Subject: Testing machine for rotary cam switches

Hello,

Our automation team equips the final-inspection cells of our switch plants. We need a hand-loaded testing machine for small rotary cam switches, about 20 a year. Today people turn and measure every switch by hand, and rejects slip through.

The switch weighs up to 0.1 kg. Its body is 52 × 46 × 15 mm with 2 mm ribs on top. Five contacts lie level with the ribs at 9 mm pitch, each 3.5 × 30 mm. The spindle runs lengthwise, 9 mm above the underside, and ends 24 mm beyond the body. It is 6 mm thick, with flats 4 mm apart, and needs up to 0.3 N m. Each switch must be turned through its positions, measured by four wires on all contacts in three positions, and sorted into good and reject. We want 600 an hour, one shift, 250 days a year. A switch standing 2 mm proud must stop the machine before anything touches it.

We supply two bench resistance meters per machine (238 × 106 × 340 mm, 3.6 kg each), readable from the seat, and antistatic bins of 400 × 150 × 120 mm.

The operator sits. Please keep the loading point below 850 mm and within 250 mm of the front edge, with 140 mm of knee room and 350 mm of foot room under that edge. Whatever carries the switches may press a caught finger with 60 N at most. The emergency stop must remove drive torque and air. Mains parts go behind a keyed door.

The machine may measure 900 wide, 950 deep and 1,550 mm high, and weigh 220 kg. It must roll to another cell and then stand firm. The hall is dry, with 220 V single phase (400 W for this machine) and air at 0.5 MPa.

We aim for USD 14,000 a machine without the meters. Processes and suppliers are up to you.

Regards,
Automation team

# The design

## Six seconds for each switch

600 an hour leaves 6 s a switch, and 600 × 8 × 250 = 1.2 million cycles a year. The work needs seven stops: load, exercise, three measurements, reject, good. In a single fixture they add up. Loading takes about 3 s, exercise 1.8 s, three positions 1.7 s and removal 0.7 s, so 7.2 s in all. The jobs must overlap.

| Choice | Options | Result |
|---|---|---|
| Carrying | single fixture | 7.2 s, too slow |
| | straight line of carriers | needs a return lane and two cross-transfers; costs more |
| | **turning dial** | one drive, and the nests come back by themselves |
| Nests | twelve on a 332 mm circle | under 1 mm between the rounded inner corners, five stops idle |
| | **ten** | 15 mm between the rounded inner corners, three stops free |
| Drive | on the table | nest top at 700 + 130 + 32 + 10 + 20 = 892 mm, over the 850 limit |
| | **under the table** | nest top at 765 mm |
| Sorting | one unloader with a flap | a stuck flap mixes rejects with good parts |
| | **two unloaders** | separate openings, slides and count sensors |
| Table | steel, 20 mm | adds 40 kg, about 235 kg in all |
| | **steel, 12 mm** | about 60 kg before holes; takes M6 threads directly |

## A dial that steps with a limited push

The dial is 420 mm across and 10 mm thick. With ten loaded nests its inertia is about 0.115 kg m². A 36° step in 0.5 s peaks at 5.53 × 0.628 / 0.5² = 13.9 rad/s², which takes 1.6 N m.

A bought ten-stop cam indexer, rated 60 N m, moves during 270° of its camshaft turn and locks during the rest. At 90 rpm that gives the 0.5 s. A 90 W gearmotor, 15:1, drives it through a 1:1 toothed belt and suits the power limit. It could give 6.8 × 270/36 / 1.76 × 0.76 = 22 N m at the dial, or 175 N at a nest's inner edge. A ball-detent limiter set to 6 N m brings that down to 6 / 0.126 = 48 N. It re-engages in one position only, so the stations stay in register.

There is no encoder on the dial. A timing cam reports the dwell, and a light sensor finds one hole in the dial each turn. At the middle of that hole the limiter would let 6 / 0.072 = 83 N press on a finger, so a matt black cover closes it from above.

## Holding, turning and touching the switch

The acetal nest leaves 0.3 mm of play each side. A probe aimed at the middle of a 3.5 mm contact keeps 1.45 mm for all other errors.

**Heads.** Ten probes of 2 N and two plungers of 12 N need 44 N. A twin-rod cylinder with two 10 mm bores pushes 0.5 × 2 × 78.5 = 78 N over 20 mm. One curved plate on three piloted posts carries all three heads.

**Turners.** A stepper rated 0.35 N m rides on a 20 mm air slide. Its sprung socket gives way by up to 6 mm and turns until its 4.1 mm slot finds the flats. The drawn-back socket clears the spindle by 14 mm.

The turning torque tries to roll the switch out of its nest. Two plungers resist with 12 × (3.5 + 42.5) mm = 0.55 N m. The first turner has no head above it, so it carries a finger that slides over the switch's outer rib.

**Seat check.** A laser beam crosses the nests 1 mm above a seated switch, between loading and the first turner.

## Taking switches off

Each unloader lifts 30 mm and travels 100 mm on ball rails. At 0.5 MPa its 16 mm cylinders would push with 100 N. A regulator under each of their valves gives them 0.2 MPa, so they push with 0.2 × 201 = 40 N and pull with 0.2 × (201 − 20) = 36 N. The gripper presses with 30 N a jaw; at a friction of 0.2 that holds 12 N, against 1 N of switch weight. Shock absorbers end the long stroke. The switch drops from 49 mm above the table onto a 45° slide and into a bin with a foam mat. One corner of the rear opening reaches 15 mm past its slide, where a tumbling switch could catch. A wing under the table, 17° from upright, leads the switch from there over the slide's wall, and the slide's lower end stays over the bin. The wing is screwed on before the slide.

The unloader beams reach 395 mm from the dial axis. With the axis 30 mm right of centre on an 800 mm table, they end at least 37 mm inside its left edge.

## Knees, bins and meters

The bins stand on a deck 400 mm above the floor, so feet go under them. The panel in front of them is set back for the knees. The two meters are stacked on a shelf 375 mm above the table, over the rear unloader, and end at 1,293 mm. Buttons and touch panel sit on a cranked arm.

## What each piece is made of

The cost aim and 20 machines a year rule out castings and moulds. Even 200 nests a year are milled. The two meters serve all three heads through a relay scanner.

| Pieces | Material | Process and what it asks |
|---|---|---|
| Frame, 40 × 40 × 2 tube | S235 | sawn, welded, powder coated |
| Doors, panels, hood, shell of the operator box | DC01, 1.5–2 mm | laser and bend; relieved corners |
| Table, drive plate | S235 | laser, then drilled and reamed in a jig |
| Hub, posts, spacers | C45 | turned |
| Dial, curved plate, station parts | 6061-T6 | milled from plate, anodised; fits masked |
| Nests, probe blocks | acetal | milled; insulating and kind to the switch |
| Hole cover | black acetal | turned, left matt |
| Sockets and their hubs | stainless 303 | turned, slotted |
| Slides, slide wing, chutes | stainless 304, 1 mm | laser and bend; no coating to wear |
| Gripper fingers | 42CrMo4 | milled, plated |
| Mounting plate, belt and cam guards | galvanised DX51D | laser and bend; no paint |
| Arm | S235 tube, 38 × 4 | bent |

Where two dowels locate a turner or an unloader, one fits a round hole and the other a slot 0.02 mm wider than itself. The scatter of the hole distance then cannot jam the joint.

Indexer, limiter, gearmotor, cylinders, rails, grippers, steppers, probes, sensors and controls are bought.

## Air and wires

The mains units of the controls sit on one rail behind the locked rear door. Main switch and air unit hang outside on the back, which the depth limit allows. The valves stand on the compartment's roof, so no air enters it. Tubes and leads pass the table in rubber bushes. The dial carries no wires. The emergency stop cuts the inverter's torque, lets the spring brake close, and dumps the air.

## Building and reaching it

The drive is built on its own plate and hung under the table. Table and drive, about 90 kg, go onto the frame by hoist. Dial, turners, unloaders, heads, operator box and meters follow from above. Belt tension is set from below. Two holes in the table let a driver reach the screws of the nest at the first head.

## Check against the brief

| Target | Verdict |
|---|---|
| 600 an hour | to be tested; loading at about 3 s is the longest job, and with the 0.5 s step it leaves 2.5 s of the 6 |
| Five contacts, four wires, three positions | met in number, with three heads and two probes on every contact; the first head measures only where the first turner left the spindle. The socket's slot fits the flats two ways, half a turn apart; how the control tells them apart must be worked out before release |
| 0.3 N m at the spindle | met, 0.35 |
| 0.1 kg switch | met, the gripper holds 12 N against 1 N |
| Stop at 2 mm proud | met, beam at 1 mm |
| Sorting into the given bins | to be tested; a switch that falls straight lands on its slide, and the wing covers the corner that reaches 15 mm past the rear one; whether every tumbling switch slides off the wing needs a trial |
| Meters readable from the seat | to be tested; centres at 1,134 and 1,240 mm |
| Loading point, reach | met, 765 of 850 and 206 of 250 mm |
| Knee room, foot room | met in depth, 162 and 415 mm; feet rest 130 mm above the floor, which leaves 518 mm of height under the front rail. An average man's knee stands about 550 mm above his sole, so the foot bay needs a lower floor, then to be tested with seated operators |
| 60 N on a finger | met for the steady push: 48 N at the nests' inner edges; the dial's sensor hole, with 83 N at its middle and more at its inner side, is covered; transfers push with 40 N, and lifts with about 40 + 5 = 45 N, as the loaded gripper's weight adds to the push. The limiter can't hold back the dial's own swing, 0.5 × 0.115 × 2.2² = 0.28 J at mid-step; its blow on a finger has to be measured, and the step slowed if it passes 60 N. The light sensor has still to be tested on the cover |
| Emergency stop | met by the circuit: the safety relay cuts inverter, stepper drivers and dump valve, which removes drive torque and air; how fast the cylinders empty is still to be measured |
| Mains parts behind a keyed door | partly missed: main switch, motor and meters stand outside it in their own cases; question to the plant: may these three stay there? |
| 900 × 950 × 1,550 mm | met, 806 × 861 × 1,393 |
| 220 kg | open: 195 by estimate without the guard, whose weight has to be worked out and kept within the 25 kg left |
| 220 V, 400 W | met by estimate: motor 150, 24 V supply 140, meters 30 W |
| Air at 0.5 MPa | met; all forces above use it, except those of transfers and lifts, at 0.2 MPa |
| Rolls and stands firm | met, four levelling casters for 250 kg each under 195 kg |
| 1.2 million cycles a year | to be tested; probes are wearing parts |
| USD 14,000 | not costed; stock material, bought units and shared meters serve it, but a priced parts list that includes the guard is due before release |

The main weak spot is the open table. Heads push with 78 N and transfers with 40 N, and nothing keeps a hand away. A clear, interlocked guard must close off heads, turners and unloaders and leave only the loading nest open. Its gaps where the nests pass have to be worked out and put to the plant's risk assessment; it adds weight and cost.

The guard is still missing, and I won't release the machine without it.

design.py (build123d, millimetres) builds the pieces and their assembly, and ends with product, the parts list, where each made piece names the folder of its shop programs. Its other words: bodies: what moves as one, the first standing still; joins: how the copies of a body hold; joints: a tree, each at 0 in the pose drawn; stops: copies that meet at the end of a range; couples: gears, screws, belts and cables; springs: their two ends; cables: drawn only; order: each copy with the way it comes from, and how far; show: about six seconds of the product at work; yearly: how many are made in a year; spec: the ratings, loads, sizes and flows of such a product; drives: what moves each axis; tools: tool points with their payload. Part 1 of 5:

FILE: design.py
"""Rotary switch testing machine: a ten-nest indexing dial with three probe heads, three spindle turners and two unloaders."""

import math
from functools import cache

from build123d import *


UP, DOWN, RIGHT, LEFT, BACK, FRONT = (0, 0, 1), (0, 0, -1), (1, 0, 0), (-1, 0, 0), (0, 1, 0), (0, -1, 0)
ABOVE, BELOW = (Align.CENTER, Align.CENTER, Align.MIN), (Align.CENTER, Align.CENTER, Align.MAX)
CUT = Mode.SUBTRACT

# Metric screws, by thread size
PITCH = {3: 0.5, 4: 0.7, 5: 0.8, 6: 1.0, 8: 1.25}
CLEARANCE = {3: 3.4, 4: 4.5, 5: 5.5, 6: 6.6, 8: 9.0}
COUNTERBORE = {3: (6, 3), 4: (8, 4.5), 5: (10, 5.5), 6: (11, 6.5), 8: (15, 8)}
CAP_HEAD = {3: (5.5, 2.5), 4: (7, 3), 5: (8.5, 4), 6: (10, 5), 8: (13, 6)}
CLINCH = {4: (5.4, 7.9), 5: (6.4, 8.7)}
RIVET_NUT = {5: (7, 12), 8: (11, 16)}
FINE_PITCH, LEAD_IN = 1.0, 0.5
DOWEL_SEAT = {3: 2.98, 4: 3.98, 6: 5.98}  # reamed for a press fit; the other half is H7
DOWEL_SLOT_PLAY, DOWEL_SLOT_ROOM = 0.02, 1  # across the slot of a dowel that only clocks, and each way along it
PILOT, PILOT_L, PILOT_RELIEF = 12, 3, 0.2  # on both ends of spacers and posts; two sockets of a plate are H7, the others relieved
DOME_BORE = (16, 5)  # counterbore for an M8 button head


def spots(way, level, pairs):
    """Places on the face at level that looks along way; each pair gives the other two coordinates."""
    k = [abs(v) for v in way].index(1)
    return [Plane((*p[:k], level, *p[k:]), z_dir=way).location for p in pairs]


def grid(a, b, centre=(0, 0)):
    return [(centre[0] + i * a / 2, centre[1] + j * b / 2) for i in (-1, 1) for j in (-1, 1)]


def polar(r, angle, centre=(0, 0)):
    return centre[0] + r * math.cos(math.radians(angle)), centre[1] + r * math.sin(math.radians(angle))


def ring(d, count, start=0):
    return [polar(d / 2, start + k * 360 / count) for k in range(count)]


def shifted(at, pairs):
    return [(at[0] + a, at[1] + b) for a, b in pairs]


def within(outer, inner):
    """Each of the inner places, in each of the outer ones."""
    return [a * b for a in outer for b in inner]


def lowered(places, depth):
    return [p * Pos(0, 0, -depth) for p in places]


def sunk(places, size):
    return lowered(places, COUNTERBORE[size][1])


def plan(places):
    return [(p.position.X, p.position.Y) for p in places]


# Cabinet
TABLE_W, TABLE_T, TABLE_TOP, TABLE_BEVEL = 800, 12, 700, 0.8
TABLE_UNDER = TABLE_TOP - TABLE_T
FRAME_W, FRAME_H = 750, 600
TUBE, TUBE_WALL, TUBE_R = 40, 2, 3
FRAME_BASE = TABLE_UNDER - FRAME_H
SPAN, TUBE_AT = FRAME_W - 2 * TUBE, (FRAME_W - TUBE) / 2
BAY_LOW, BAY_HIGH = FRAME_BASE + TUBE, TABLE_UNDER - TUBE
VENT_D, PILOT_D = 4, 2.8
SIDES = [Rot(0, 0, a) for a in (0, 90, 180, 270)]
DOOR_SIDE_NUMBERS = (1, 3, 2)  # right, left (for the bins), rear (for the controls)
DOOR_SIDES = [SIDES[n] for n in DOOR_SIDE_NUMBERS]
TABLE_SCREW_X = 275
CASTER_PLATE_W, CASTER_PLATE_T, CASTER_FLANGE_T = 90, 8, 5
CASTER_H = FRAME_BASE - CASTER_PLATE_T
CASTER_HOLES = grid(58, 58)  # pattern of a size 60 levelling caster
THIN, THICK = 1.5, 2
FLOOR_TOP, FLOOR_HALF, FLOOR_FRONT = BAY_LOW + THICK, 355, -372
PARTITION_Y, PARTITION_W, LIP = 15, 700, 22
DECK_Z, DECK_REAR, PANEL_Y, PANEL_W, PANEL_LIP = 400, 160, -238, 664, 36
PANEL_SCREW_X, DECK_SCREW_X = (-250, 0, 250), (120, 300)
CROSS_RAIL_Y = PANEL_Y + TUBE / 2
DECK_SCREW_Y = PARTITION_Y + 14
BAY_LEAD_AT, BAY_LEAD_HOLE = (139, -218), 8
CHEEK_L, CHEEK_H = 175, BAY_HIGH - FLOOR_TOP
DOOR_W, DOOR_H, DOOR_DEPTH = 664, 510, 15
DOOR_Z = (FLOOR_TOP + BAY_HIGH) / 2
KNOB_AT = (-298, -104)
HINGE_R, HINGE_L, HINGE_PITCH, CONTROL_HINGE_PITCH = 4, 60, 340, 164
CATCH_Y, CATCH_X = -240, 7
CATCH_HOLES = [(CATCH_Y + s * 16, CATCH_X) for s in (-1, 1)]

# The locked control compartment behind the partition, the valves on its roof, and what hangs on the rear panel
HOOD_W, HOOD_REAR, HOOD_LIP, PARTITION_LIP_W = SPAN - 1, FRAME_W / 2 - DOOR_DEPTH, 16, 660
CONTROL_DOOR_H, REAR_PANEL_H = 262, 248
CONTROL_DOOR_Z, REAR_PANEL_Z = DOOR_Z - DOOR_H / 2 + CONTROL_DOOR_H / 2, BAY_HIGH - REAR_PANEL_H / 2
LOCK_AT, LOCK_D, LOCK_FLATS, LOCK_SQUARE, TONGUE_L, TONGUE_T = (290, 94), 22, 20, 7, 30, 3
LOCK_GRIP = FRAME_W / 2 - HOOD_REAR + THIN
PANEL_Z, MOUNTING_W, MOUNTING_H = 265, 660, 230
STANDOFF_D, STANDOFF_L = 7.1, 12
STANDOFFS = grid(636, 130, (0, -40))
RAIL_W, RAIL_H, RAIL_L = 35, 7.5, 600  # EN 60715 top-hat rail
RAIL_SCREWS = [(x, 0) for x in (-285, 0, 285)]
MODULES = {"breaker": (-278, 36, 82, 70), "safety": (-243, 23, 99, 110), "contactor": (-204, 45, 77, 86), "inverter": (-142, 68, 128, 108),
           "supply": (-83, 40, 125, 113), "controller": (30, 175, 90, 75), "driver": (136, 26, 116, 70), "terminals": (256, 80, 50, 45)}  # x, width, height, depth
DRIVER_PITCH = 31
VALVES, VALVE_PITCH, ISLAND_AT, ISLAND_H, ISLAND_PLUG_H = 12, 16, (-45, 300), 55, 40
REGULATED, REGULATOR_H = (0, 1, 3, 4), 14  # the valves of transfers and lifts stand on regulators
ISLAND_L, ISLAND_HOLES, ISLAND_INLET, VALVE_PORTS = 198, [(-106, 0), (106, 0)], (18, 14), (-8, 12)
SCANNER_AT, SCANNER_H, SCANNER_HOLES = (-262, 305), 36, [(-52, 0), (52, 0)]
AIR_UNIT_AT, AIR_UNIT_OFF, AIR_UNIT_HOLES, AIR_PORT_Z = (200, 410), 40, [(-30, 80), (30, 80)], 115
MAIN_SWITCH_AT, MAIN_SWITCH_SIZE, MAIN_SWITCH_HOLES = (290, 595), (76, 96, 60), [(0, -36), (0, 36)]
REAR_GLANDS = [(AIR_UNIT_AT[0] - 100, AIR_UNIT_AT[1] + AIR_PORT_Z), (AIR_UNIT_AT[0] - 42, 618), MAIN_SWITCH_AT]  # air, the air unit's lead, mains
FOOT_T = 4
PLUG_AT = (60, 420)
EARTH_AT, DECK_EARTH_AT, TABLE_EARTH_AT = (215, 185), (235, 115), (300, 180)
STRAP_AT, DOOR_EARTH_AT = (290, -346), (-295, 200)  # the door's stud counts from its lower edge
STUD_D, STUD_L, RING_T = 4, 12, 0.8
GROMMET_HOLE, GROMMET_BORE, GLAND_D = 30, 25, 16

# Dial and nests
DIAL_AT, DIAL_D, DIAL_T, DIAL_TOP = (30, -28), 420, 10, 45
NESTS, NEST_R, FIRST_NEST = 10, 166, -18
STEP = 360 / NESTS
DIAL_SCREWS, DIAL_DOWEL = ring(76, 6, 47), [polar(38, 17)]
CENTRE_D, HOME_D, HOME_AT = 8, 38, polar(72, 107)
HOME_COVER_D, HOME_COVER_T, HOME_COVER_SCREWS = 55, 5, ring(45, 2, 17)
WINDOW_L, WINDOW_W = 50, 44
NEST_L, NEST_W, NEST_H, NEST_CORNER, NEST_BEVEL = 80, 68, 20, 3, 1
NEST_LEAD, NEST_LEAD_ANGLE = 3, 30
NEST_LEAD_H = NEST_LEAD / math.tan(math.radians(NEST_LEAD_ANGLE))
INSERT_D, INSERT_L, ACCESS_D = 5, 8, 10
NEST_SCREWS, NEST_DOWELS = [(33, 22), (-33, -22)], [(33, -22), (-33, 22)]  # from below
SWITCH_L, SWITCH_W, SWITCH_H, SWITCH_PLAY = 52, 46, 15, 0.6
LEDGE_Z, LEDGE_GAP, NOTCH_Z, END_NOTCH, SIDE_NOTCH, NOTCH_R = 4, 38, 9, 18, 26, 3
SPINDLE_Z, SPINDLE_D, SPINDLE_FLATS, SPINDLE_END = 58, 6, 4, 50
STRIP_PITCH, STRIP_H = 9, 2
STRIPS = [k * STRIP_PITCH for k in range(-2, 3)]
SWITCH_TOP = DIAL_TOP + LEDGE_Z + SWITCH_H + STRIP_H
NEST_PLACES = [Rot(0, 0, FIRST_NEST + k * STEP) * Pos(NEST_R, 0, 0) for k in range(NESTS)]
NEST_ACCESS = plan(within(NEST_PLACES[1:2], [Pos(*p) for p in NEST_SCREWS]))  # a driver reaches the screws of the nest at this stop through the table

# Dial drive under the table
DRIVE_Z, DRIVE_T = 550, 10
DRIVE_X, DRIVE_Y = (-116, 145), (-97, 283)
SPACERS = [(-100, -77), (125, 263), (-100, 143), (125, -77)]  # the second stands behind the belt, so that guard and pulleys slide off
SPACER_D, SPACER_L = 25, TABLE_UNDER - DRIVE_Z
INDEXER_H, INDEXER_HALF, INDEXER_Y, INDEXER_FOOT, INDEXER_FOOT_W = 110, 60, (-62, 125), 12, 160
OVER_BOLTS = INDEXER_FOOT + 10
INDEXER_BOLTS, INDEXER_DOWELS = grid(140, 160, (0, 35)), [(-70, -25), (70, 15)]
INDEXER_DOWEL_SEAT, INDEXER_DOWEL_OUT, INDEXER_SLOT_DEPTH = 5.99, 6, 7
CAM_Y, CAM_Z, CAM_HALF, INPUT_D, INPUT_END = 70, 54, 37, 15, 105
ROLLER_D, ROLLER_R = 14, (37, 48)
OUTPUT_Z, OUTPUT_SPIGOT, SPIGOT_PLAY = 130, 30, 0.02
HUB_D, HUB_SPIGOT, HUB_SPIGOT_H = 100, 40, 3
SLEEVE_D, SLEEVE_WALL, SLEEVE_PLAY, SLEEVE_L = 108, 2, 0.8, 71
LIMITER_D, LIMITER_H, LIMITER_FLANGE_T, LIMITER_SKIRT, LIMITER_TORQUE = 96, 32, 12, 8, 6
LIMITER_SCREWS, LIMITER_DOWEL = ring(56, 4, 77), [polar(28, 32)]
OVERLOAD_Y, OVERLOAD_Z, OVERLOAD_BLOCK, OVERLOAD_SCREWS = 85, 14, (40, 12, 22), [(-13, 0), (13, 0)]
HUB_H = TABLE_TOP + DIAL_TOP - DIAL_T - DRIVE_Z - OUTPUT_Z - LIMITER_H
HUB_SCREWS, HUB_DOWEL = ring(56, 4, 32), [polar(40, 77)]
HUB_DOWEL_DEPTH, HUB_SLOT_DEPTH = 7, 7.5
PULLEY_TEETH, BELT_PITCH, BELT_TEETH, BELT_W, PULLEY_X = 24, 5, 80, 15, 77
PULLEY_R = PULLEY_TEETH * BELT_PITCH / 2 / math.pi - 0.57
MOTOR_Y = CAM_Y + (BELT_TEETH - PULLEY_TEETH) * BELT_PITCH / 2
MOTOR_X, MOTOR_W, MOTOR_OFFSET = 70, 90, 18
MOTOR_HOLES = grid(73.5, 73.5, (0, MOTOR_OFFSET))  # 90 frame, holes on a 104 circle
BRACKET_T, BRACKET_W, BRACKET_FOOT, BRACKET_H = 5, 134, 75, 120
BRACKET_SCREWS, BRACKET_SLOT = grid(28, 110, (-40, 0)), (14, 7.5)
KEY_W, KEY_L, KEY_X, KEYWAY_TO = 5, 22, 91, INPUT_D / 2 + 2.3
GUARD_X, GUARD_Y, GUARD_L, GUARD_H, GUARD_DEPTH = 110, (CAM_Y + MOTOR_Y) / 2, 198, 84, 28
GUARD_SCREWS = [(GUARD_X - 18, GUARD_Y + s * 45) for s in (-1, 1)]
TIMING_X, TIMING_T, TIMING_HUB, TIMING_R, INPUT_SHOULDER = -100, 12, 32, 22, 70
DWELL, DWELL_MARGIN = 90, 15
PROXIMITY_D, PROXIMITY_L, SENSOR_GAP = 8, 50, 1
HOME_SENSOR_L, HOME_SENSOR_Z = 25, 9  # a finger's room under the dial
CAM_GUARD_X, CAM_GUARD_W, CAM_GUARD_H, CAM_GUARD_DEPTH = -112, 88, 100, 50
DWELL_X = TIMING_X + TIMING_T / 2
CAM_GUARD_SCREWS = [(DWELL_X, CAM_Y + s * 25) for s in (-1, 1)]

# Curved plate and heads; x points away from the dial axis, z counts from the table
HEAD_ANGLES = (18, 54, 90)
BRIDGE_Z, BRIDGE_T, BRIDGE_R, ARM_W = 176, 12, (140, 212), 40
BRIDGE_TO = 120
RIGHT_ARM_Y, RIGHT_ARM_END, REAR_ARM, REAR_ARM_END = 44, 270, 73, 292
LEFT_ARM = [(-97, 97), (-210, 186), (-175, 217), (-80, 177), (-60, 150)]
POST_D = 20
BRIDGE_POSTS = [(249, RIGHT_ARM_Y), (-182, 189), polar(268, REAR_ARM)]
SENSOR_POST, SENSOR_POST_H, SENSOR_FLAT = (-55, 228), 140, 8
# The seat sensor's beam runs over the dial, 1 above a seated switch, and crosses the nests at 324 degrees: after loading, before the first turner
SEAT_AIM, SEAT_BEAM_Z, SEAT_LENS = 28, SWITCH_TOP + 1, (5.5, -13)
SEAT_SENSOR_Z, SENSOR_SEAT_L, SEAT_SENSOR_HOLES = SEAT_BEAM_Z - SEAT_LENS[1], 40, [(0, -12.7), (0, 12.7)]
BAR_AT, BAR_L, BAR_W, BAR_T = Pos(156, -41, 0) * Rot(0, 0, 77), 122, 42, 12
BAR_SCREWS, BAR_SENSOR_HOLES, PART_SENSOR_T, PART_SENSOR_EYE = [(112, -11), (112, 11)], [(20, -6), (20, 6)], 7, (9, 0)
TWIN_X, TWIN_T, TWIN_W, TWIN_L, TWIN_RODS, HEAD_STROKE = 156.5, 17, 42, 66, 9, 20
TWIN_HOLES, TWIN_PORTS = [(0, 18), (0, 49), (-17, 33), (17, 33)], (14, 45)
END_PLATE_Z, END_PLATE_T, END_PLATE_HOLES = -11, 5, [(0, -16), (0, 16)]
HEAD_BRACKET_T, HEAD_BRACKET_L, HEAD_BRACKET_H = 12, 35, 64
HEAD_BRACKET_SCREWS = [(6.5, 0), (26, 0)]
PROBE_BLOCK_X, PROBE_BLOCK_W, PROBE_BLOCK_T, WIRE_WAY = (-14, 36), 52, 10, (19, 5)
PROBES = [(NEST_R - TWIN_X + x, y) for y in (-6, 6) for x in STRIPS]  # a Kelvin pair on each of the switch's five contacts
PROBE_D, PROBE_OUT, PROBE_TAIL = 2.4, 3, 2.5
PRESSERS, PRESSER_D, PRESSER_L = [(NEST_R - TWIN_X + STRIPS[-1], y) for y in (-19.5, 19.5)], 6, 25  # on the switch's body, beside its contacts
TERMINAL_ARM_L, TERMINAL_ARM_T, TERMINAL_ARM_W, TERMINAL_ARM_BOSS = 54, 10, 16, 34
TERMINAL_AT, TERMINAL_HOLES = 40, [(-8, 0), (8, 0)]
TERMINAL_ARMS = [(0, 135, 78), (0, 100, 62), (2, 200, 90)]  # post, angle, height
TIE_HEIGHTS, TIED_LEAD_ANGLE, TIED_LEAD_AT, TIED_LEAD_D = (18, 34, 122), -60, 12.7, 5
POST_BANDS = [(*SENSOR_POST, 114), (*BRIDGE_POSTS[2], 102)]
LEAD_WAY, LEAD_WAY_D = 15, 8.5

# Spindle turners
TURNER_ANGLES, TURNER_R, TURNER_STROKE = (-18, 54, 90), 285, 20
BASE_L, BASE_W, BASE_T = 100, 64, 10
BASE_SCREWS, BASE_DOWELS = [(-38, 23), (38, -23)], [(-38, -23), (38, 23)]
SLIDE_X, SLIDE_W, SLIDE_BODY_H, SLIDE_H = (-33, 27), 34, 12, 20
SLIDE_SCREWS, SLIDE_DOWELS, SLIDE_PORTS = [(-13, 0), (7, 0)], [(-26, 0), (20, 0)], (-21, 15)
SLIDE_DOWEL_DEPTH, SLIDE_HOLE_DEPTH, SADDLE_DOWEL_DEPTH = 7, 5.5, 5  # in base, slide and saddle
STEPPER_X, STEPPER_W, STEPPER_L, STEPPER_PILOT, SHAFT_D, SHAFT_L = -13, 42, 48, 22, 5, 20
STEPPER_HOLES = grid(31, 31)  # NEMA 17
SADDLE_W, SADDLE_FOOT, SADDLE_T, SADDLE_L = 44, 6, 8, 46
SADDLE_SCREWS, SADDLE_DOWELS = grid(20, 20, (19, 0)), [(19, -10), (19, 10)]
# The sprung socket
SOCKET_D, SOCKET_L, SOCKET_SLOT, SOCKET_DEPTH, SOCKET_LEAD = 14, 21.5, SPINDLE_FLATS + 0.1, 6.5, 1
SOCKET_BORE, SOCKET_BORE_L, SOCKET_FLOAT, SOCKET_TRAVEL = 10.2, 14, 0.2, 6
SOCKET_PIN_D, SOCKET_PIN_Z, SOCKET_PIN_PLAY = 3, 3.5, 0.1
SOCKET_HUB_Z, SOCKET_HUB_L, SOCKET_COLLAR = 2.5, 25.5, 6
SPRING_WIRE, SPRING_D, SPRING_COILS, SPRING_FREE, SPRING_L = 0.8, 12.6, 3.5, 15, 12  # 1.8 N at rest, 5.5 N pushed home
KEEPER_W, KEEPER_T, KEEPER_GAP, KEEPER_OVER, KEEPER_SCREWS = 16, 6, 0.2, 9, [(-4, -4), (-4, 4)]

# Unloaders; x points away from the dial axis, +y toward the operator
UNLOADER_ANGLES, TRANSFER_STROKE, LIFT_STROKE, JAW_STROKE = (198, 162), 100, 30, 3
JAW_GAP = 2  # an open finger's distance from the switch; the rest of the stroke is kept for gripping
OPENING_X, OPENING_Y = (232, 337), (-28, 50)
UPRIGHT_X, UPRIGHT_W, UPRIGHT_T, BEAM_FACE = 300, 84, 15, -41
UPRIGHT_Y = BEAM_FACE - UPRIGHT_T / 2
BEAM_X, BEAM_Z = (232, 395), (82, 132)
SHOE_T, SHOE_REAR = 12, -47.5
SHOE_SCREWS, SHOE_DOWELS, UPRIGHT_SCREWS, UPRIGHT_DOWELS = [(-30, -33), (30, -33)], [(-13, -33), (13, -33)], [(-25, 0), (25, 0)], [(-12, 0), (12, 0)]
GUIDE_W, GUIDE_H, GUIDE_PITCH, BLOCK_H = 12, 8, 25, 13  # size 12 miniature ball rail
BLOCK_HOLES = grid(15, 20)
TRACK_X, TRACK_Z, TRACK_L, TRACK_HOLES = 315, 106, 160, 6
RISER_Z, RISER_L, RISER_HOLES = 137.5, 95, 4
PLATE_T = 10
CARRIAGE_Y = BEAM_FACE + BLOCK_H
CARRIAGE_X, CARRIAGE_Z, CARRIAGE_TOP, MAST_W = (207, 308), (88, 130), 188, 40
BLOCK_X, LIFT_X, LIFT_BLOCK_Z = 259, 240, 158
PUSH_Z, BUFFER_Y, BUFFER_Z, STOPS_REAR = 146, -69, 110, -80
END_PLATE_SCREWS = (94, 120)
LUG_X, LUG_T, LUG_H = 243, 10, 20
LUG_FOOT, LUG_SCREWS = 14, (PUSH_Z - 5, PUSH_Z + 20)  # behind the carriage's mast
STOP_X, STOP_T, STOP_H, STOP_SCREWS = 364, 12, 32, (BUFFER_Z - 11, BUFFER_Z + 11)
PEN_D, PEN_L, PEN_NOSE, PEN_ROD, PEN_REACH, PEN_PORTS = 19, 47, 10, 5, 28, 7  # 16 bore round cylinder, nose M10 x 1
# A cylinder is lined up with its rail in the wide hole, its rod home, and locked by its nose nut
NOSE_L, NOSE_HOLE, NOSE_WEB, NOSE_STEP, NOSE_NUT_H = 8, 11, 4, 13, 4
FLOAT_NECK, FLOAT_HOLE, FLOAT_FLANGE, FLOAT_END_PLAY = 8, 9, 2, 0.1  # floating joint of the transfer's rod
BUFFER_D = 8
MOUNT_SCREWS = [(s * 12, CARRIAGE_Y + PLATE_T / 2) for s in (-1, 1)]
LIFT_PLATE_X, LIFT_PLATE_Z = (190, 264), (128, 178)
LIFT_PLATE_SPARES, HAND_SCREWS = grid(38, 27, (0, -6.5)), (140, 166)
GRIPPER_Z, GRIPPER_T, GRIPPER_W, GRIPPER_H = 128, 24, 30, 42
GRIPPER_HOLES, HAND_MOUNT_H = [(-9, 25), (9, 25)], 62
JAW_Y, JAW_HOLES, FINGER_W, FINGER_Z, FINGER_TIP = 15.5, (-21.5, -13.5), 10, (-42, -26, -9), 4
CHUTE_T, CHUTE_STUDS = 1, [(-25, 62), (25, 62)]
SPARE_HOLES = [(222, -9), (417, 42)]  # M4, beside the front opening

# Slides and bins under the openings
RAMP_L, RAMP_W, RAMP_H, RAMP_SLOPE, RAMP_FLANGE, RAMP_WALL_FROM = 210, 90, 30, 45, 18, 34
RAMP_SCREWS, RAMP_SENSOR_X, RAMP_EYE_D = [(-10, -34), (-10, 34)], 180, 7
WING_AT, WING_L, WING_DEPTH, WING_SCREWS = (220, 52), 63, (82, 16), [(14, 11), (52, 11)]  # beside the rear opening, as its unloader sees it
RAMP_TOPS = [Pos(*DIAL_AT) * Rot(0, 0, UNLOADER_ANGLES[0]) * Pos(OPENING_X[1] + 2, 8) * Rot(0, 0, 180), Pos(-308, 56)]
BIN_AT, BIN_L, BIN_W, BIN_H, BIN_WALL, MAT_T = [(-130, -81), (-130, 76)], 400, 150, 120, 2, 10
BIN_PLAY, BIN_TRAY_H = 1, 25

# Meter stand
STAND_POSTS, STAND_D, STAND_H = [(-388, 18), (-388, 386), (-160, 225), (-148, 386)], 18, 375
SHELF_X, SHELF_Y, SHELF_T = (-400, -137), (7, 397), 6
METER_AT, METER_W, METER_H, METER_L, BUMPER_L = (-272, 30), 238, 106, 340, 32
CASE_W, CASE_H, DISPLAY_AT, PLUG_X, PLUG_Z = 214, 88, (-30, 9), 80, (17, -2)

# Operator box on its arm
ARM_AT, ARM_D, ARM_WALL, ARM_BEND, ARM_RISE, ARM_REACH, ARM_TOP = (260, 280), 38, 4, 60, 288, 280, 464
FLANGE_D, FLANGE_T, FLANGE_HOLES, FLANGE_BORE = 90, 8, ring(68, 4, 45), ARM_D + 0.3
SPIGOT_D, SPIGOT_L, SPIGOT_BORE, SPIGOT_FLANGE, SPIGOT_T = ARM_D - 2 * ARM_WALL - 0.4, 40, 18, 78, 4
SPIGOT_HOLES, SPIGOT_LOCK = grid(44, 44), 8
BOX_BASE_W, BOX_BASE_Y, BOX_BASE_T, BOX_WAY_D = 204, (-55, 45), 4, 30
BOX_W, BOX_FRONT, BOX_REAR, BOX_R, BOX_LIP = 228, -60, 55, 10, 16
CREASE_Z, SLOPE_L, LEAN = 63, 172, 20
BOX_H = CREASE_Z + SLOPE_L * math.cos(math.radians(LEAN))
BROW_Y = BOX_FRONT + SLOPE_L * math.sin(math.radians(LEAN))
BOX_SCREWS = grid(BOX_W - 21, 110, (0, 135))
BUTTON_HOLE, BUTTONS = 22.3, [(x, 30) for x in (-75, 0, 75)]
SCREEN_UP, SCREEN_CUT = 78, (192, 138)  # cut-out of a 7-inch panel
SLOPE = Pos(0, BOX_FRONT, CREASE_Z) * Rot(90 - LEAN, 0, 0) * Pos(0, SCREEN_UP, 0)

# Ways through the table for tubes and wires
UNLOADER_WAY = (308, -121)
WAYS = {"stand": (-180, 305), "rear": (150, 300), "right": (297, 42), "test": SCANNER_AT}

# Where the groups stand
DECK = Pos(*DIAL_AT, TABLE_TOP)
DRIVE = Pos(*DIAL_AT, DRIVE_Z)
HEADS = [DECK * Rot(0, 0, a) * Pos(TWIN_X, 0, BRIDGE_Z - TWIN_L) for a in HEAD_ANGLES]
TURNERS = [DECK * Rot(0, 0, a) * Pos(TURNER_R, 0, 0) for a in TURNER_ANGLES]
UNLOADERS = [DECK * Rot(0, 0, a) for a in UNLOADER_ANGLES]
WING = UNLOADERS[1] * Pos(*WING_AT, -TABLE_T)
SHOE = Pos(UPRIGHT_X, UPRIGHT_Y, 0)
HEAD_BRACKET = Pos(TWIN_T / 2, 0, TWIN_L)
TIED = DECK * Pos(*BRIDGE_POSTS[0]) * Rot(0, 0, TIED_LEAD_ANGLE)
WAYS.update(zip(("front left", "rear left"), plan(within(UNLOADERS, [Pos(*UNLOADER_WAY)]))))
TABLE_SCREWS = plan(within(SIDES, [Pos(s * TABLE_SCREW_X, -TUBE_AT) for s in (-1, 1)]))
ROOF_WAYS = {**{way: WAYS[way] for way in ("stand", "rear", "rear left")}, "front left": (WAYS["front left"][0], 215), "right": (WAYS["right"][0], 215),
             "arm": ARM_AT, "sensors": (-160, 190), "motor": (60, 200), "service": (205, 215), "mains": (MAIN_SWITCH_AT[0], 320)}


# Features that many pieces share


def drilled(places, d, depth):
    with Locations(*places):
        Cylinder(d / 2, depth, align=BELOW, mode=CUT)


def cleared(places, size, depth):
    drilled(places, CLEARANCE[size], depth)


def tapped(places, size, depth):
    """A blind thread, with its tap drill three pitches deeper."""
    drilled(places, size, depth)
    drilled(places, size - PITCH[size], depth + 3 * PITCH[size])


def seated(places, d, depth):
    """The bore of a fit, with its lead-in."""
    drilled(places, d, depth)
    with Locations(*places):
        Cone(d / 2, d / 2 + LEAD_IN, LEAD_IN, align=BELOW, mode=CUT)


def reamed(places, d, depth, room=0.6):
    """A blind reamed hole, with room under the reamer."""
    seated(places, d, depth)
    drilled(places, d - 0.2, depth + room)


def slotted(place, toward, d, depth):
    """An H8 slot with its lead-in, for a dowel that only clocks: it points toward the round fit that centres the piece."""
    mouth = Plane(place.position, x_dir=Vector(*toward, place.position.Z) - place.position, z_dir=Plane(place).z_dir)
    width = d + DOWEL_SLOT_PLAY
    with BuildSketch(mouth.offset(-LEAD_IN)) as slot:
        SlotOverall(width + 2 * DOWEL_SLOT_ROOM, width)
    extrude(slot.sketch, LEAD_IN - depth, mode=CUT)
    extrude(slot.sketch, LEAD_IN, taper=-45, mode=CUT)


def counterbored(places, size, depth):
    cleared(places, size, depth)
    drilled(places, *COUNTERBORE[size])


def socketed(places, depth):
    """Sockets for the pilots of posts, round their screws' holes; the first two locate the plate."""
    cleared(places, 8, depth)
    for some, d in ((places[:2], PILOT), (places[2:], PILOT + PILOT_RELIEF)):
        reamed(some, d, PILOT_L + 0.5, room=0.1)
        with Locations(*lowered(some, PILOT_L + 0.6)):
            Cone(0, d / 2 - 0.1, 0.3 * (d - 0.2), align=BELOW, mode=CUT)  # the drill's point


def block(x, y, z, r=0, along=Axis.Z, mode=Mode.ADD):
    """A box between pairs of coordinates (one number: that size, centred), its edges along one axis rounded."""
    x, y, z = (v if isinstance(v, tuple) else (-v / 2, v / 2) for v in (x, y, z))
    shape = Solid.make_box(x[1] - x[0], y[1] - y[0], z[1] - z[0], Plane((x[0], y[0], z[0])))
    add(shape.fillet(r, shape.edges().filter_by(along)) if r else shape, mode=mode)


def boss(places, d, height, mode=Mode.ADD):
    with Locations(*places):
        Cylinder(d / 2, height, align=ABOVE, mode=mode)


def hexagon(across_flats, z0, z1, mode=Mode.ADD):
    corners = [(*p, z0) for p in ring(across_flats / math.cos(math.pi / 6), 6)]
    add(Solid.extrude(Face(Wire.make_polygon(corners)), (0, 0, z1 - z0)), mode=mode)


def outline(points, plane=Plane.XY):
    """A face through (u, v) or (u, v, corner radius)."""
    with BuildSketch(plane) as sketch:
        Polygon(*[p[:2] for p in points], align=None)
        for p in points:
            if len(p) > 2:
                fillet(sketch.vertices().sort_by_distance((*p[:2], 0))[0], p[2])
    return sketch.sketch


def turned(points):
    """Revolves (radius, z) points about z."""
    revolve(outline(points, Plane.XZ), Axis.Z)


def folded(points, t, plane):
    """The section of a sheet whose outside runs through points, turning left; the inside bend radius is t."""
    line = [Vector(*p) for p in points]
    lefts = [(b - a).normalized().rotate(Axis.Z, 90) for a, b in zip(line, line[1:])]
    inner = [p + (a + b) * t / (1 + a.dot(b)) for p, a, b in zip(line, lefts[:1] + lefts, lefts + lefts[-1:])]
    sides = [[(p.X, p.Y, r) if 0 < k < len(line) - 1 else (p.X, p.Y) for k, p in enumerate(side)] for side, r in ((line, 2 * t), (inner, t))]
    return outline(sides[0] + sides[1][::-1], plane)


def square_tube(plane):
    with BuildSketch(plane) as section:
        RectangleRounded(TUBE, TUBE, TUBE_R)
        RectangleRounded(TUBE - 2 * TUBE_WALL, TUBE - 2 * TUBE_WALL, TUBE_R - TUBE_WALL, mode=CUT)
    return section.sketch


ORIGIN = [Location()]


# Cabinet


def make_corner_post():
    with BuildPart() as post:
        extrude(square_tube(Plane.XY), FRAME_H)
    return post.part


def make_bottom_rail():
    with BuildPart() as rail:
        extrude(square_tube(Plane.YZ), SPAN / 2, both=True)
        drilled(spots(DOWN, -TUBE / 2, [(0, 0)]), VENT_D, TUBE_WALL)  # vent for welding
    return rail.part


def make_top_rail():
    with BuildPart() as rail:
        extrude(square_tube(Plane.YZ), SPAN / 2, both=True)
        drilled(spots(UP, TUBE / 2, [(-TABLE_SCREW_X, 0), (TABLE_SCREW_X, 0)]), RIVET_NUT[8][0], TUBE_WALL)
        drilled(spots(DOWN, -TUBE / 2, CATCH_HOLES), PILOT_D, TUBE_WALL)  # door catch
    return rail.part


def make_cross_rail():
    with BuildPart() as rail:
        extrude(square_tube(Plane.YZ), SPAN / 2, both=True)
        drilled(spots(DOWN, -TUBE / 2, [(x, 0) for x in PANEL_SCREW_X]), RIVET_NUT[5][0], TUBE_WALL)
    return rail.part


def make_caster_plate():
    with BuildPart() as plate:
        with BuildSketch():
            RectangleRounded(CASTER_PLATE_W, CASTER_PLATE_W, 4)
            with Locations(*CASTER_HOLES):
                Circle(6 / 2, mode=CUT)
        extrude(amount=CASTER_PLATE_T)
    return plate.part


ROOF_NUTS = shifted(ISLAND_AT, ISLAND_HOLES) + shifted(SCANNER_AT, SCANNER_HOLES)
REAR_NUTS = shifted(AIR_UNIT_AT, AIR_UNIT_HOLES) + shifted(MAIN_SWITCH_AT, MAIN_SWITCH_HOLES)
FLOOR_STUDS = [EARTH_AT] + plan(within(DOOR_SIDES, [Pos(*STRAP_AT)]))


def make_floor_sheet():
    notch = SPAN / 2 - 0.5
    side = [(notch, FLOOR_FRONT), (notch, -notch, 1), (FLOOR_HALF, -notch), (FLOOR_HALF, notch), (notch, notch, 1), (notch, FLOOR_HALF)]
    with BuildPart() as floor:
        extrude(outline(side + [(-p[0], *p[1:]) for p in reversed(side)]), THICK)
        drilled(spots(UP, THICK, FLOOR_STUDS), STUD_D, THICK)
    return floor.part


def make_partition():
    height = DECK_Z - THIN - FLOOR_TOP
    with BuildPart() as wall:
        extrude(folded([(LIP, height), (0, height), (0, 0), (LIP, 0)], THICK, Plane.YZ), PARTITION_LIP_W / 2, both=True)
        block(PARTITION_W, (0, THICK), (3 * THICK, height - 3 * THICK))
        drilled(spots(UP, height, [(x, DECK_SCREW_Y - PARTITION_Y) for x in DECK_SCREW_X]), CLINCH[5][0], THICK)
        drilled(spots(FRONT, 0, [(x, PANEL_Z - FLOOR_TOP - down) for x, down in STANDOFFS]), STANDOFF_D, THICK)
    return wall.part


def make_control_hood():
    """Roof and side walls of the control compartment; the door's lock turns behind its lip."""
    w, front = HOOD_W / 2, PARTITION_Y + THICK
    with BuildPart() as hood:
        extrude(folded([(w, FLOOR_TOP - DECK_Z), (w, 0), (-w, 0), (-w, FLOOR_TOP - DECK_Z)], THIN, Plane.XZ.offset(-front)), HOOD_REAR - 3 * THIN - front, dir=BACK)
        extrude(folded([(HOOD_REAR, -HOOD_LIP), (HOOD_REAR, 0), (front, 0)], THIN, Plane.YZ), w - 3 * THIN, both=True)
        drilled(spots(UP, 0, ROOF_WAYS.values()), GROMMET_HOLE, THIN)
        drilled(spots(UP, 0, ROOF_NUTS), CLINCH[5][0], THIN)
        cleared(spots(UP, 0, [(x, DECK_SCREW_Y) for x in DECK_SCREW_X]), 5, THIN)
    return hood.part


def make_bay_cheek():
    with BuildPart() as cheek:
        extrude(folded([(LIP, CHEEK_L), (0, CHEEK_L), (0, 0)], THIN, Plane.XY), CHEEK_H / 2, both=True)
    return cheek.part


def make_front_panel():
    """The bay's upper panel, folded back into the deck that carries the bins."""
    height = BAY_HIGH - DECK_Z
    with BuildPart() as panel:
        extrude(folded([(PANEL_LIP, height), (0, height), (0, 0), (DECK_REAR - PANEL_Y, 0)], THIN, Plane.YZ), PANEL_W / 2, both=True)
        cleared(spots(UP, height, [(x, CROSS_RAIL_Y - PANEL_Y) for x in PANEL_SCREW_X]), 5, THIN)
        cleared(spots(DOWN, 0, [(x, DECK_SCREW_Y - PANEL_Y) for x in DECK_SCREW_X]), 5, THIN)
        drilled(spots(DOWN, 0, [(BAY_LEAD_AT[0], BAY_LEAD_AT[1] - PANEL_Y)]), BAY_LEAD_HOLE, THIN)
        drilled(spots(DOWN, 0, [(DECK_EARTH_AT[0], DECK_EARTH_AT[1] - PANEL_Y)]), STUD_D, THIN)
    return panel.part


def tray(width, height, depth):
    """Thin sheet with its face on z = 0 and four flanges toward +z; the corners are relieved."""
    for half, other, plane in ((width / 2, height / 2, Plane.XZ), (height / 2, width / 2, Plane.YZ)):
        extrude(folded([(-half, depth), (-half, 0), (half, 0), (half, depth)], THIN, plane), other - 3 * THIN, both=True)


def make_door():
    with BuildPart() as door:
        tray(DOOR_W, DOOR_H, DOOR_DEPTH)
        cleared(spots(DOWN, 0, [(-KNOB_AT[0], KNOB_AT[1])]), 5, THIN)
        drilled(spots(DOWN, 0, shifted((0, -DOOR_H / 2), [DOOR_EARTH_AT])), STUD_D, THIN)
    return door.part


def make_control_door():
    with BuildPart() as door:
        tray(DOOR_W, CONTROL_DOOR_H, DOOR_DEPTH)
        with BuildSketch():
            with Locations(LOCK_AT):
                Circle((LOCK_D + 0.5) / 2)  # cut-out of a quarter-turn lock
                Rectangle(LOCK_FLATS + 0.3, 2 * LOCK_D, mode=Mode.INTERSECT)
        extrude(amount=THIN, mode=CUT)
        drilled(spots(DOWN, 0, shifted((0, -CONTROL_DOOR_H / 2), [DOOR_EARTH_AT])), STUD_D, THIN)
    return door.part


def make_rear_panel():
    """Welded in over the control door; main switch and air unit hang on its outside."""
    with BuildPart() as panel:
        tray(SPAN, REAR_PANEL_H, DOOR_DEPTH)
        drilled(spots(DOWN, 0, shifted((0, -REAR_PANEL_Z), REAR_NUTS)), CLINCH[5][0], THIN)
        drilled(spots(DOWN, 0, shifted((0, -REAR_PANEL_Z), REAR_GLANDS)), GLAND_D + 0.3, THIN)
    return panel.part


def make_bin_tray():
    """Guides a bin from the left door to its stop under the slide."""
    half, w = BIN_L / 2, BIN_W / 2 + BIN_PLAY + THIN
    stop = half + BIN_PLAY + THIN
    with BuildPart() as guide:
        extrude(folded([(-w, BIN_TRAY_H), (-w, 0), (w, 0), (w, BIN_TRAY_H)], THIN, Plane.YZ.offset(-half)), half + stop - 3 * THIN, dir=RIGHT)
        extrude(folded([(-half, 0), (stop, 0), (stop, BIN_TRAY_H)], THIN, Plane.XZ), w - 3 * THIN, both=True)
    return guide.part


RAMP = Rot(0, RAMP_SLOPE, 0) * Pos(0, 0, -CHUTE_T)
RAMP_SENSOR = Plane((RAMP_SENSOR_X, RAMP_W / 2 + PART_SENSOR_T, CHUTE_T), x_dir=UP, z_dir=BACK).location


def make_part_slide():
    """Catches the switch under the table's opening and leads it down to the bin's rim."""
    w, flange = RAMP_W / 2, polar(RAMP_FLANGE, 180 + RAMP_SLOPE, (0, CHUTE_T))
    with BuildPart() as slide:
        extrude(folded([(RAMP_L, CHUTE_T), (0, CHUTE_T), flange], CHUTE_T, Plane.XZ), w - 3 * CHUTE_T, both=True)
        extrude(folded([(-w, RAMP_H), (-w, 0), (w, 0), (w, RAMP_H)], CHUTE_T, Plane.YZ.offset(RAMP_WALL_FROM)), RAMP_L - RAMP_WALL_FROM, dir=RIGHT)
        cleared(within([RAMP.inverse()], spots(UP, 0, RAMP_SCREWS)), 4, CHUTE_T)
        drilled(within([RAMP_SENSOR], spots(UP, -PART_SENSOR_T, BAR_SENSOR_HOLES)), 3, CHUTE_T)
        drilled(within([RAMP_SENSOR], spots(UP, -PART_SENSOR_T, [PART_SENSOR_EYE])), RAMP_EYE_D, CHUTE_T)
    return slide.part


def make_slide_wing():
    """Hangs under the table where the rear opening reaches past its slide, and leads a tumbling switch over the slide's wall."""
    deep, shallow = WING_DEPTH
    reach, lean = deep + 10, math.sin(math.radians(UNLOADER_ANGLES[1]))  # so the lower edge runs along the top of the slide's wall
    with BuildPart() as wing:
        extrude(folded([(RAMP_FLANGE, 0), (0, 0), (-lean * reach, -reach)], CHUTE_T, Plane.YZ), WING_L + 1, both=True)
        extrude(outline([(0, 1), (0, -deep), (WING_L, -shallow), (WING_L, 1)], Plane.XZ), 2 * RAMP_W, both=True, mode=Mode.INTERSECT)
        cleared(spots(UP, 0, WING_SCREWS), 4, CHUTE_T)
    return wing.part


def make_mounting_plate():
    with BuildPart() as plate:
        with BuildSketch():
            RectangleRounded(MOUNTING_W, MOUNTING_H, 4)
        extrude(amount=THICK)
        cleared(spots(UP, THICK, STANDOFFS), 5, THICK)
        drilled(spots(UP, THICK, RAIL_SCREWS), CLINCH[4][0], THICK)
    return plate.part


def on_table(groups, pairs):
    return plan(within(groups, [Pos(*p) for p in pairs]))


SHOES = within(UNLOADERS, [SHOE])
ARM_SCREWS = on_table([Pos(*ARM_AT)], FLANGE_HOLES)


def make_table_plate():
    with BuildPart() as table:
        with BuildSketch():
            RectangleRounded(TABLE_W, TABLE_W, 3)
            with Locations(DIAL_AT):
                Circle((SLEEVE_D + SLEEVE_PLAY) / 2, mode=CUT)
                for angle in UNLOADER_ANGLES:
                    with Locations(Rot(0, 0, angle) * Pos(sum(OPENING_X) / 2, sum(OPENING_Y) / 2)):
                        RectangleRounded(OPENING_X[1] - OPENING_X[0], OPENING_Y[1] - OPENING_Y[0], 3, mode=CUT)
            with Locations(*WAYS.values(), ARM_AT):
                Circle(GROMMET_HOLE / 2, mode=CUT)
        extrude(amount=-TABLE_T)
        chamfer(table.faces().sort_by(Axis.Z)[-1].outer_wire().edges(), TABLE_BEVEL)
        counterbored(spots(UP, 0, TABLE_SCREWS), 8, TABLE_T)
        drilled(spots(UP, 0, on_table([DECK], SPACERS)), *DOME_BORE)
        socketed(spots(DOWN, -TABLE_T, on_table([DECK], SPACERS)), TABLE_T)
        socketed(spots(UP, 0, on_table([DECK], BRIDGE_POSTS)), TABLE_T)
        cleared(spots(UP, 0, on_table([DECK], [SENSOR_POST])), 8, TABLE_T)
        drilled(spots(UP, 0, on_table([DECK], NEST_ACCESS)), ACCESS_D, TABLE_T)
        drilled(spots(UP, 0, on_table(RAMP_TOPS, RAMP_SCREWS) + on_table(UNLOADERS[:1], SPARE_HOLES) + on_table([WING], WING_SCREWS)), 4, TABLE_T)  # M4
        cleared(spots(UP, 0, STAND_POSTS), 6, TABLE_T)
        drilled(spots(UP, 0, on_table([TIED], [(LEAD_WAY, 0)])), LEAD_WAY_D, TABLE_T)
        tapped(spots(DOWN, -TABLE_T, [TABLE_EARTH_AT]), 4, 6.5)
        drilled(spots(UP, 0, on_table(TURNERS, BASE_SCREWS) + on_table(SHOES, SHOE_SCREWS) + ARM_SCREWS), 6, TABLE_T)  # M6
        seated(spots(UP, 0, on_table(TURNERS, BASE_DOWELS) + on_table(SHOES, SHOE_DOWELS)), DOWEL_SEAT[6], TABLE_T)
        drilled(spots(UP, 0, on_table([DECK], [HOME_AT])), PROXIMITY_D, TABLE_T)  # M8 x 1
    return table.part


# Dial drive

MOTOR_BRACKET = Pos(MOTOR_X + BRACKET_T, MOTOR_Y, 0)


def make_drive_plate():
    with BuildPart() as plate:
        block(DRIVE_X, DRIVE_Y, (-DRIVE_T, 0), r=10)
        x, y = NEST_ACCESS[1]
        block((x - 15, 2 * x), (y - 25, y + 25), (-DRIVE_T, 0), r=10, mode=CUT)  # way for the driver to the nest's screw
        socketed(spots(UP, 0, SPACERS), DRIVE_T)
        drilled(spots(UP, 0, INDEXER_BOLTS), 8, DRIVE_T)  # M8
        seated(spots(UP, 0, INDEXER_DOWELS[:1]), DOWEL_SEAT[6], DRIVE_T)
        slotted(*spots(UP, 0, INDEXER_DOWELS[1:]), INDEXER_DOWELS[0], 6, INDEXER_SLOT_DEPTH)
        cleared(spots(UP, 0, GUARD_SCREWS + CAM_GUARD_SCREWS), 4, DRIVE_T)
        with BuildSketch():
            with Locations(*on_table([MOTOR_BRACKET], BRACKET_SCREWS)):
                SlotOverall(*BRACKET_SLOT, rotation=90)  # belt tension, set from below
        extrude(amount=-DRIVE_T, mode=CUT)
    return plate.part


def pillar(d, length, size):
    """A round post with a thread in each end."""
    Cylinder(d / 2, length, align=ABOVE)
    chamfer(edges().filter_by(GeomType.CIRCLE), 0.5)
    tapped(spots(UP, length, [(0, 0)]) + spots(DOWN, 0, [(0, 0)]), size, 2 * size)


def piloted(d, length):
    """A round post with a pilot and an M8 thread at each end; length lies between its shoulders."""
    r, pilot = d / 2, (PILOT - SPIGOT_PLAY) / 2
    end = [(0, -PILOT_L), (pilot - LEAD_IN, -PILOT_L), (pilot, LEAD_IN - PILOT_L), (pilot, 0), (r - 0.5, 0), (r, 0.5)]
    turned(end + [(x, length - z) for x, z in reversed(end)])
    tapped(spots(UP, length + PILOT_L, [(0, 0)]) + spots(DOWN, -PILOT_L, [(0, 0)]), 8, 16 + PILOT_L)


def make_drive_spacer():
    with BuildPart() as spacer:
        piloted(SPACER_D, SPACER_L)
    return spacer.part


def make_motor_bracket():
    with BuildPart() as bracket:
        extrude(folded([(-BRACKET_FOOT, 0), (0, 0), (0, BRACKET_H)], BRACKET_T, Plane.XZ), BRACKET_W / 2, both=True)
        front, step = GUARD_Y - GUARD_L / 2 - MOTOR_Y, INDEXER_Y[1] + 5 - MOTOR_Y
        wing = [(front, OVER_BOLTS), (step, OVER_BOLTS), (step, 2 * BRACKET_T + 1), (0, 2 * BRACKET_T + 1), (0, GUARD_H), (front, GUARD_H)]
        extrude(outline(wing, Plane.YZ), BRACKET_T, dir=LEFT)  # closes the back of the belt guard
        with BuildSketch(Plane.YZ):
            with Locations((CAM_Y - MOTOR_Y, CAM_Z)):
                SlotOverall(INPUT_D + 15, INPUT_D + 9)
        extrude(amount=-BRACKET_T, mode=CUT)
        cleared(spots(RIGHT, 0, [(y, z + CAM_Z) for y, z in MOTOR_HOLES]), 6, BRACKET_T)
        drilled(spots(RIGHT, 0, [(0, CAM_Z)]), 36, BRACKET_T)
        drilled(spots(UP, BRACKET_T, BRACKET_SCREWS), 6, BRACKET_T)  # M6
    return bracket.part


GUARD = Plane((GUARD_X, GUARD_Y, GUARD_H / 2), x_dir=FRONT, z_dir=LEFT).location


def make_belt_guard():
    with BuildPart() as guard:
        tray(GUARD_L, GUARD_H, GUARD_DEPTH)
        drilled(within([GUARD.inverse()], spots(DOWN, 0, GUARD_SCREWS)), CLINCH[4][0], THIN)
    return guard.part

def make_timing_cam(broached=True):
    """Keyed to the camshaft; its lobe lies in the middle of the quarter turn in which the indexer dwells."""
    half = DWELL / 2 - DWELL_MARGIN
    with BuildPart() as cam:
        with BuildSketch() as shape:
            Circle(TIMING_R)
            Polygon((0, 0), polar(2 * TIMING_R, 90 - half), polar(2 * TIMING_R, 90 + half), align=None, mode=Mode.INTERSECT)
            Circle(TIMING_HUB / 2)
            fillet([v for v in shape.vertices() if abs(math.hypot(v.X, v.Y) - TIMING_HUB / 2) < 0.01 and v.Y > 1], 3.5)
        extrude(amount=TIMING_T)
        seated(spots(UP, TIMING_T, [(0, 0)]), INPUT_D, TIMING_T)  # H7
        drilled(spots(FRONT, -TIMING_HUB / 2, [(0, TIMING_T / 2)]), 5, TIMING_HUB / 2)  # M5
        if broached:
            block((0, KEYWAY_TO), KEY_W, (0, TIMING_T), mode=CUT)  # DIN 6885
    return cam.part


CAM_GUARD = Plane((CAM_GUARD_X, CAM_Y, CAM_GUARD_H / 2), x_dir=BACK, z_dir=RIGHT).location
DWELL_SEAT = spots(FRONT, CAM_Y - CAM_GUARD_W / 2, [(DWELL_X, CAM_Z)])


def make_cam_guard():
    """Covers the timing cam on the side of the bins, and carries the dwell switch."""
    with BuildPart() as guard:
        tray(CAM_GUARD_W, CAM_GUARD_H, CAM_GUARD_DEPTH)
        block(CAM_GUARD_W, (-CAM_GUARD_H / 2, OVER_BOLTS - CAM_GUARD_H / 2), (-INDEXER_FOOT_W / 2 - CAM_GUARD_X - 2, CAM_GUARD_DEPTH), mode=CUT)
        drilled(within([CAM_GUARD.inverse()], spots(DOWN, 0, CAM_GUARD_SCREWS)), CLINCH[4][0], THIN)
        drilled(within([CAM_GUARD.inverse()], DWELL_SEAT), PROXIMITY_D + 0.4, THIN)
    return guard.part


def make_hub_sleeve():
    """Stands on the indexer, in the table's bore; it keeps fingers and dirt from torque limiter and hub."""
    with BuildPart() as sleeve:
        with BuildSketch():
            Circle(SLEEVE_D / 2)
            Circle(SLEEVE_D / 2 - SLEEVE_WALL, mode=CUT)
        extrude(amount=SLEEVE_L)
        drilled(spots(BACK, SLEEVE_D / 2, [(0, OVERLOAD_Z)]), PROXIMITY_D + 3, 2 * SLEEVE_WALL)  # overload switch
    return sleeve.part


def make_overload_block():
    """Stands on the indexer, and holds the switch that watches the torque limiter's ring."""
    width, thickness, height = OVERLOAD_BLOCK
    with BuildPart() as holder:
        block(width, thickness, (0, height))
        drilled(spots(BACK, thickness / 2, [(0, OVERLOAD_Z)]), PROXIMITY_D, thickness)  # M8 x 1
        counterbored(spots(UP, height, OVERLOAD_SCREWS), 4, height)
    return holder.part


def make_dial_hub():
    r, spigot, bore, top = HUB_D / 2, (HUB_SPIGOT - SPIGOT_PLAY) / 2, OUTPUT_SPIGOT / 2, HUB_H + HUB_SPIGOT_H
    with BuildPart() as hub:
        turned([(bore + 0.5, 0), (r - 0.5, 0), (r, 0.5), (r, HUB_H - 0.5), (r - 0.5, HUB_H), (spigot, HUB_H), (spigot, top - 0.5), (spigot - 0.5, top), (bore, top), (bore, 0.5)])
        counterbored(spots(UP, HUB_H, HUB_SCREWS), 6, HUB_H)
        tapped(spots(UP, HUB_H, DIAL_SCREWS), 6, 15)
        reamed(spots(UP, HUB_H, DIAL_DOWEL), DOWEL_SEAT[6], 9)
        slotted(*spots(DOWN, 0, HUB_DOWEL), (0, 0), 6, HUB_SLOT_DEPTH)  # shuts in the dowel that stands in the limiter's flange
    return hub.part


def make_dial():
    with BuildPart() as dial:
        with BuildSketch():
            Circle(DIAL_D / 2)
            Circle(CENTRE_D / 2, mode=CUT)
            with Locations(HOME_AT):
                Circle(HOME_D / 2, mode=CUT)
            with Locations(*NEST_PLACES):
                RectangleRounded(WINDOW_L, WINDOW_W, 6, mode=CUT)
        extrude(amount=DIAL_T)
        counterbored(spots(UP, DIAL_T, DIAL_SCREWS), 6, DIAL_T)
        seated(spots(DOWN, 0, [(0, 0)]), HUB_SPIGOT, HUB_SPIGOT_H + 0.5)  # H7 for the hub
        reamed(spots(DOWN, 0, DIAL_DOWEL), 6, 6)
        counterbored(within(NEST_PLACES, spots(DOWN, 0, NEST_SCREWS)), 4, DIAL_T)
        seated(within(NEST_PLACES, spots(UP, DIAL_T, NEST_DOWELS)), DOWEL_SEAT[4], DIAL_T)
        tapped(spots(UP, DIAL_T, shifted(HOME_AT, HOME_COVER_SCREWS)), 3, 7)
    return dial.part


def make_hole_cover():
    """Keeps fingers out of the home sensor's hole; matt black, so that the sensor still takes it for a hole."""
    with BuildPart() as cover:
        Cylinder(HOME_COVER_D / 2, HOME_COVER_T, align=ABOVE)
        chamfer(cover.faces().sort_by(Axis.Z)[-1].edges(), 0.5)
        counterbored(spots(UP, HOME_COVER_T, HOME_COVER_SCREWS), 3, HOME_COVER_T)
    return cover.part


def make_nest():
    """Holds one switch on two ledges, its spindle in an end notch; the fingers enter the side notches."""
    with BuildPart() as nest:
        block(NEST_L, NEST_W, (0, NEST_H), r=NEST_CORNER)
        chamfer(nest.faces().sort_by(Axis.Z)[-1].edges(), NEST_BEVEL)
        with BuildSketch(Plane.XY.offset(LEDGE_Z)) as seat:
            RectangleRounded(SWITCH_L + SWITCH_PLAY, SWITCH_W + SWITCH_PLAY, 3.5)
        extrude(amount=NEST_H, mode=CUT)
        extrude(Pos(0, 0, NEST_H - NEST_LEAD_H - LEDGE_Z) * seat.sketch, NEST_LEAD_H + 1, taper=-NEST_LEAD_ANGLE, mode=CUT)
        block(SWITCH_L + SWITCH_PLAY, LEDGE_GAP, (0, LEDGE_Z), r=3.5, mode=CUT)
        block(NEST_L, END_NOTCH, (NOTCH_Z, 2 * NEST_H), r=NOTCH_R, along=Axis.X, mode=CUT)
        block(SIDE_NOTCH, NEST_W, (NOTCH_Z, 2 * NEST_H), r=NOTCH_R, along=Axis.Y, mode=CUT)
        drilled(spots(DOWN, 0, NEST_SCREWS), INSERT_D, INSERT_L + 1)
        reamed(spots(DOWN, 0, NEST_DOWELS), 4, 7)
    return nest.part


# Curved plate and heads

HEAD_SCREWS = on_table([Rot(0, 0, a) * Pos(TWIN_X, 0) * HEAD_BRACKET for a in HEAD_ANGLES], HEAD_BRACKET_SCREWS)


def make_curved_plate():
    inner, outer = BRIDGE_R
    front = RIGHT_ARM_Y - ARM_W / 2
    with BuildPart() as plate:
        with BuildSketch() as shape:
            Circle(outer)
            Polygon((0, front), (2 * outer, front), (2 * outer, 2 * outer), polar(2 * outer, BRIDGE_TO), LEFT_ARM[0], align=None, mode=Mode.INTERSECT)
            Polygon(*reversed(LEFT_ARM), (-60, 99), align=None)
            with Locations((0, RIGHT_ARM_Y)):
                Rectangle(RIGHT_ARM_END, ARM_W, align=(Align.MIN, Align.CENTER))
            Rectangle(REAR_ARM_END, ARM_W, rotation=REAR_ARM, align=(Align.MIN, Align.CENTER))
            Circle(inner, mode=CUT)
            fillet([v for v in shape.vertices() if abs(math.hypot(v.X, v.Y) - outer) < 0.01], 8)
            fillet([v for v in shape.vertices() if math.hypot(v.X, v.Y) > outer + 40], 4)
        extrude(amount=BRIDGE_T)
        drilled(spots(UP, BRIDGE_T, BRIDGE_POSTS), *DOME_BORE)
        socketed(spots(DOWN, 0, BRIDGE_POSTS), BRIDGE_T)
        counterbored(spots(UP, BRIDGE_T, HEAD_SCREWS), 5, BRIDGE_T)
        drilled(spots(UP, BRIDGE_T, on_table([BAR_AT], BAR_SCREWS)), 5, BRIDGE_T)  # M5
    return plate.part


def make_plate_post():
    with BuildPart() as post:
        piloted(POST_D, BRIDGE_Z)
    return post.part


def make_sensor_post():
    with BuildPart() as post:
        Cylinder(POST_D / 2, SENSOR_POST_H, align=ABOVE)
        chamfer(post.edges().filter_by(GeomType.CIRCLE), 0.5)
        tapped(spots(DOWN, 0, [(0, 0)]), 8, 16)
        block((SENSOR_FLAT, POST_D), POST_D, (SEAT_SENSOR_Z - SENSOR_SEAT_L / 2, SEAT_SENSOR_Z + SENSOR_SEAT_L / 2), mode=CUT)
        tapped(spots(RIGHT, SENSOR_FLAT, [(y, z + SEAT_SENSOR_Z) for y, z in SEAT_SENSOR_HOLES]), 3, 7)
    return post.part


def make_sensor_bar():
    with BuildPart() as bar:
        block((0, BAR_L), BAR_W, (0, BAR_T), r=2)
        counterbored(spots(UP, BAR_T, BAR_SCREWS), 5, BAR_T)
        tapped(spots(DOWN, 0, BAR_SENSOR_HOLES), 3, 7)
    return bar.part


def make_head_bracket():
    t, length, h = HEAD_BRACKET_T, HEAD_BRACKET_L, HEAD_BRACKET_H
    with BuildPart() as bracket:
        extrude(outline([(0, 0), (0, -h), (t, -h), (t, -t, 9), (length, -t), (length, 0)], Plane.XZ), TWIN_W / 2, both=True)
        tapped(spots(UP, 0, HEAD_BRACKET_SCREWS[:1]), 5, 11)
        drilled(spots(UP, 0, HEAD_BRACKET_SCREWS[1:]), 5, t)  # M5
        tapped(spots(LEFT, 0, [(y, z - TWIN_L) for y, z in TWIN_HOLES]), 3, 7.5)
    return bracket.part


def make_probe_block():
    with BuildPart() as holder:
        block(PROBE_BLOCK_X, PROBE_BLOCK_W, (-PROBE_BLOCK_T, 0), r=3)
        counterbored(spots(DOWN, -PROBE_BLOCK_T, END_PLATE_HOLES), 3, PROBE_BLOCK_T)
        block(PROBE_BLOCK_X, WIRE_WAY[0], (-WIRE_WAY[1], 0), mode=CUT)  # leads the probes' wires out under the ram
        drilled(spots(UP, 0, PROBES), PROBE_D, PROBE_BLOCK_T)
        drilled(spots(UP, 0, PRESSERS), PRESSER_D, PROBE_BLOCK_T)  # M6
    return holder.part


def make_terminal_arm():
    with BuildPart() as arm:
        with BuildSketch() as shape:
            Circle(TERMINAL_ARM_BOSS / 2)
            Rectangle(TERMINAL_ARM_L, TERMINAL_ARM_W, align=(Align.MIN, Align.CENTER))
            fillet([v for v in shape.vertices() if 0 < v.X < TERMINAL_ARM_BOSS], 6)
        extrude(amount=TERMINAL_ARM_T)
        seated(spots(DOWN, 0, [(0, 0)]), POST_D + 0.1, TERMINAL_ARM_T)
        drilled(spots(UP, TERMINAL_ARM_T, [(TERMINAL_AT + x, y) for x, y in TERMINAL_HOLES]), 3, TERMINAL_ARM_T)  # M3
        drilled(spots(LEFT, -TERMINAL_ARM_BOSS / 2, [(0, TERMINAL_ARM_T / 2)]), 5, TERMINAL_ARM_BOSS / 2)  # M5
    return arm.part
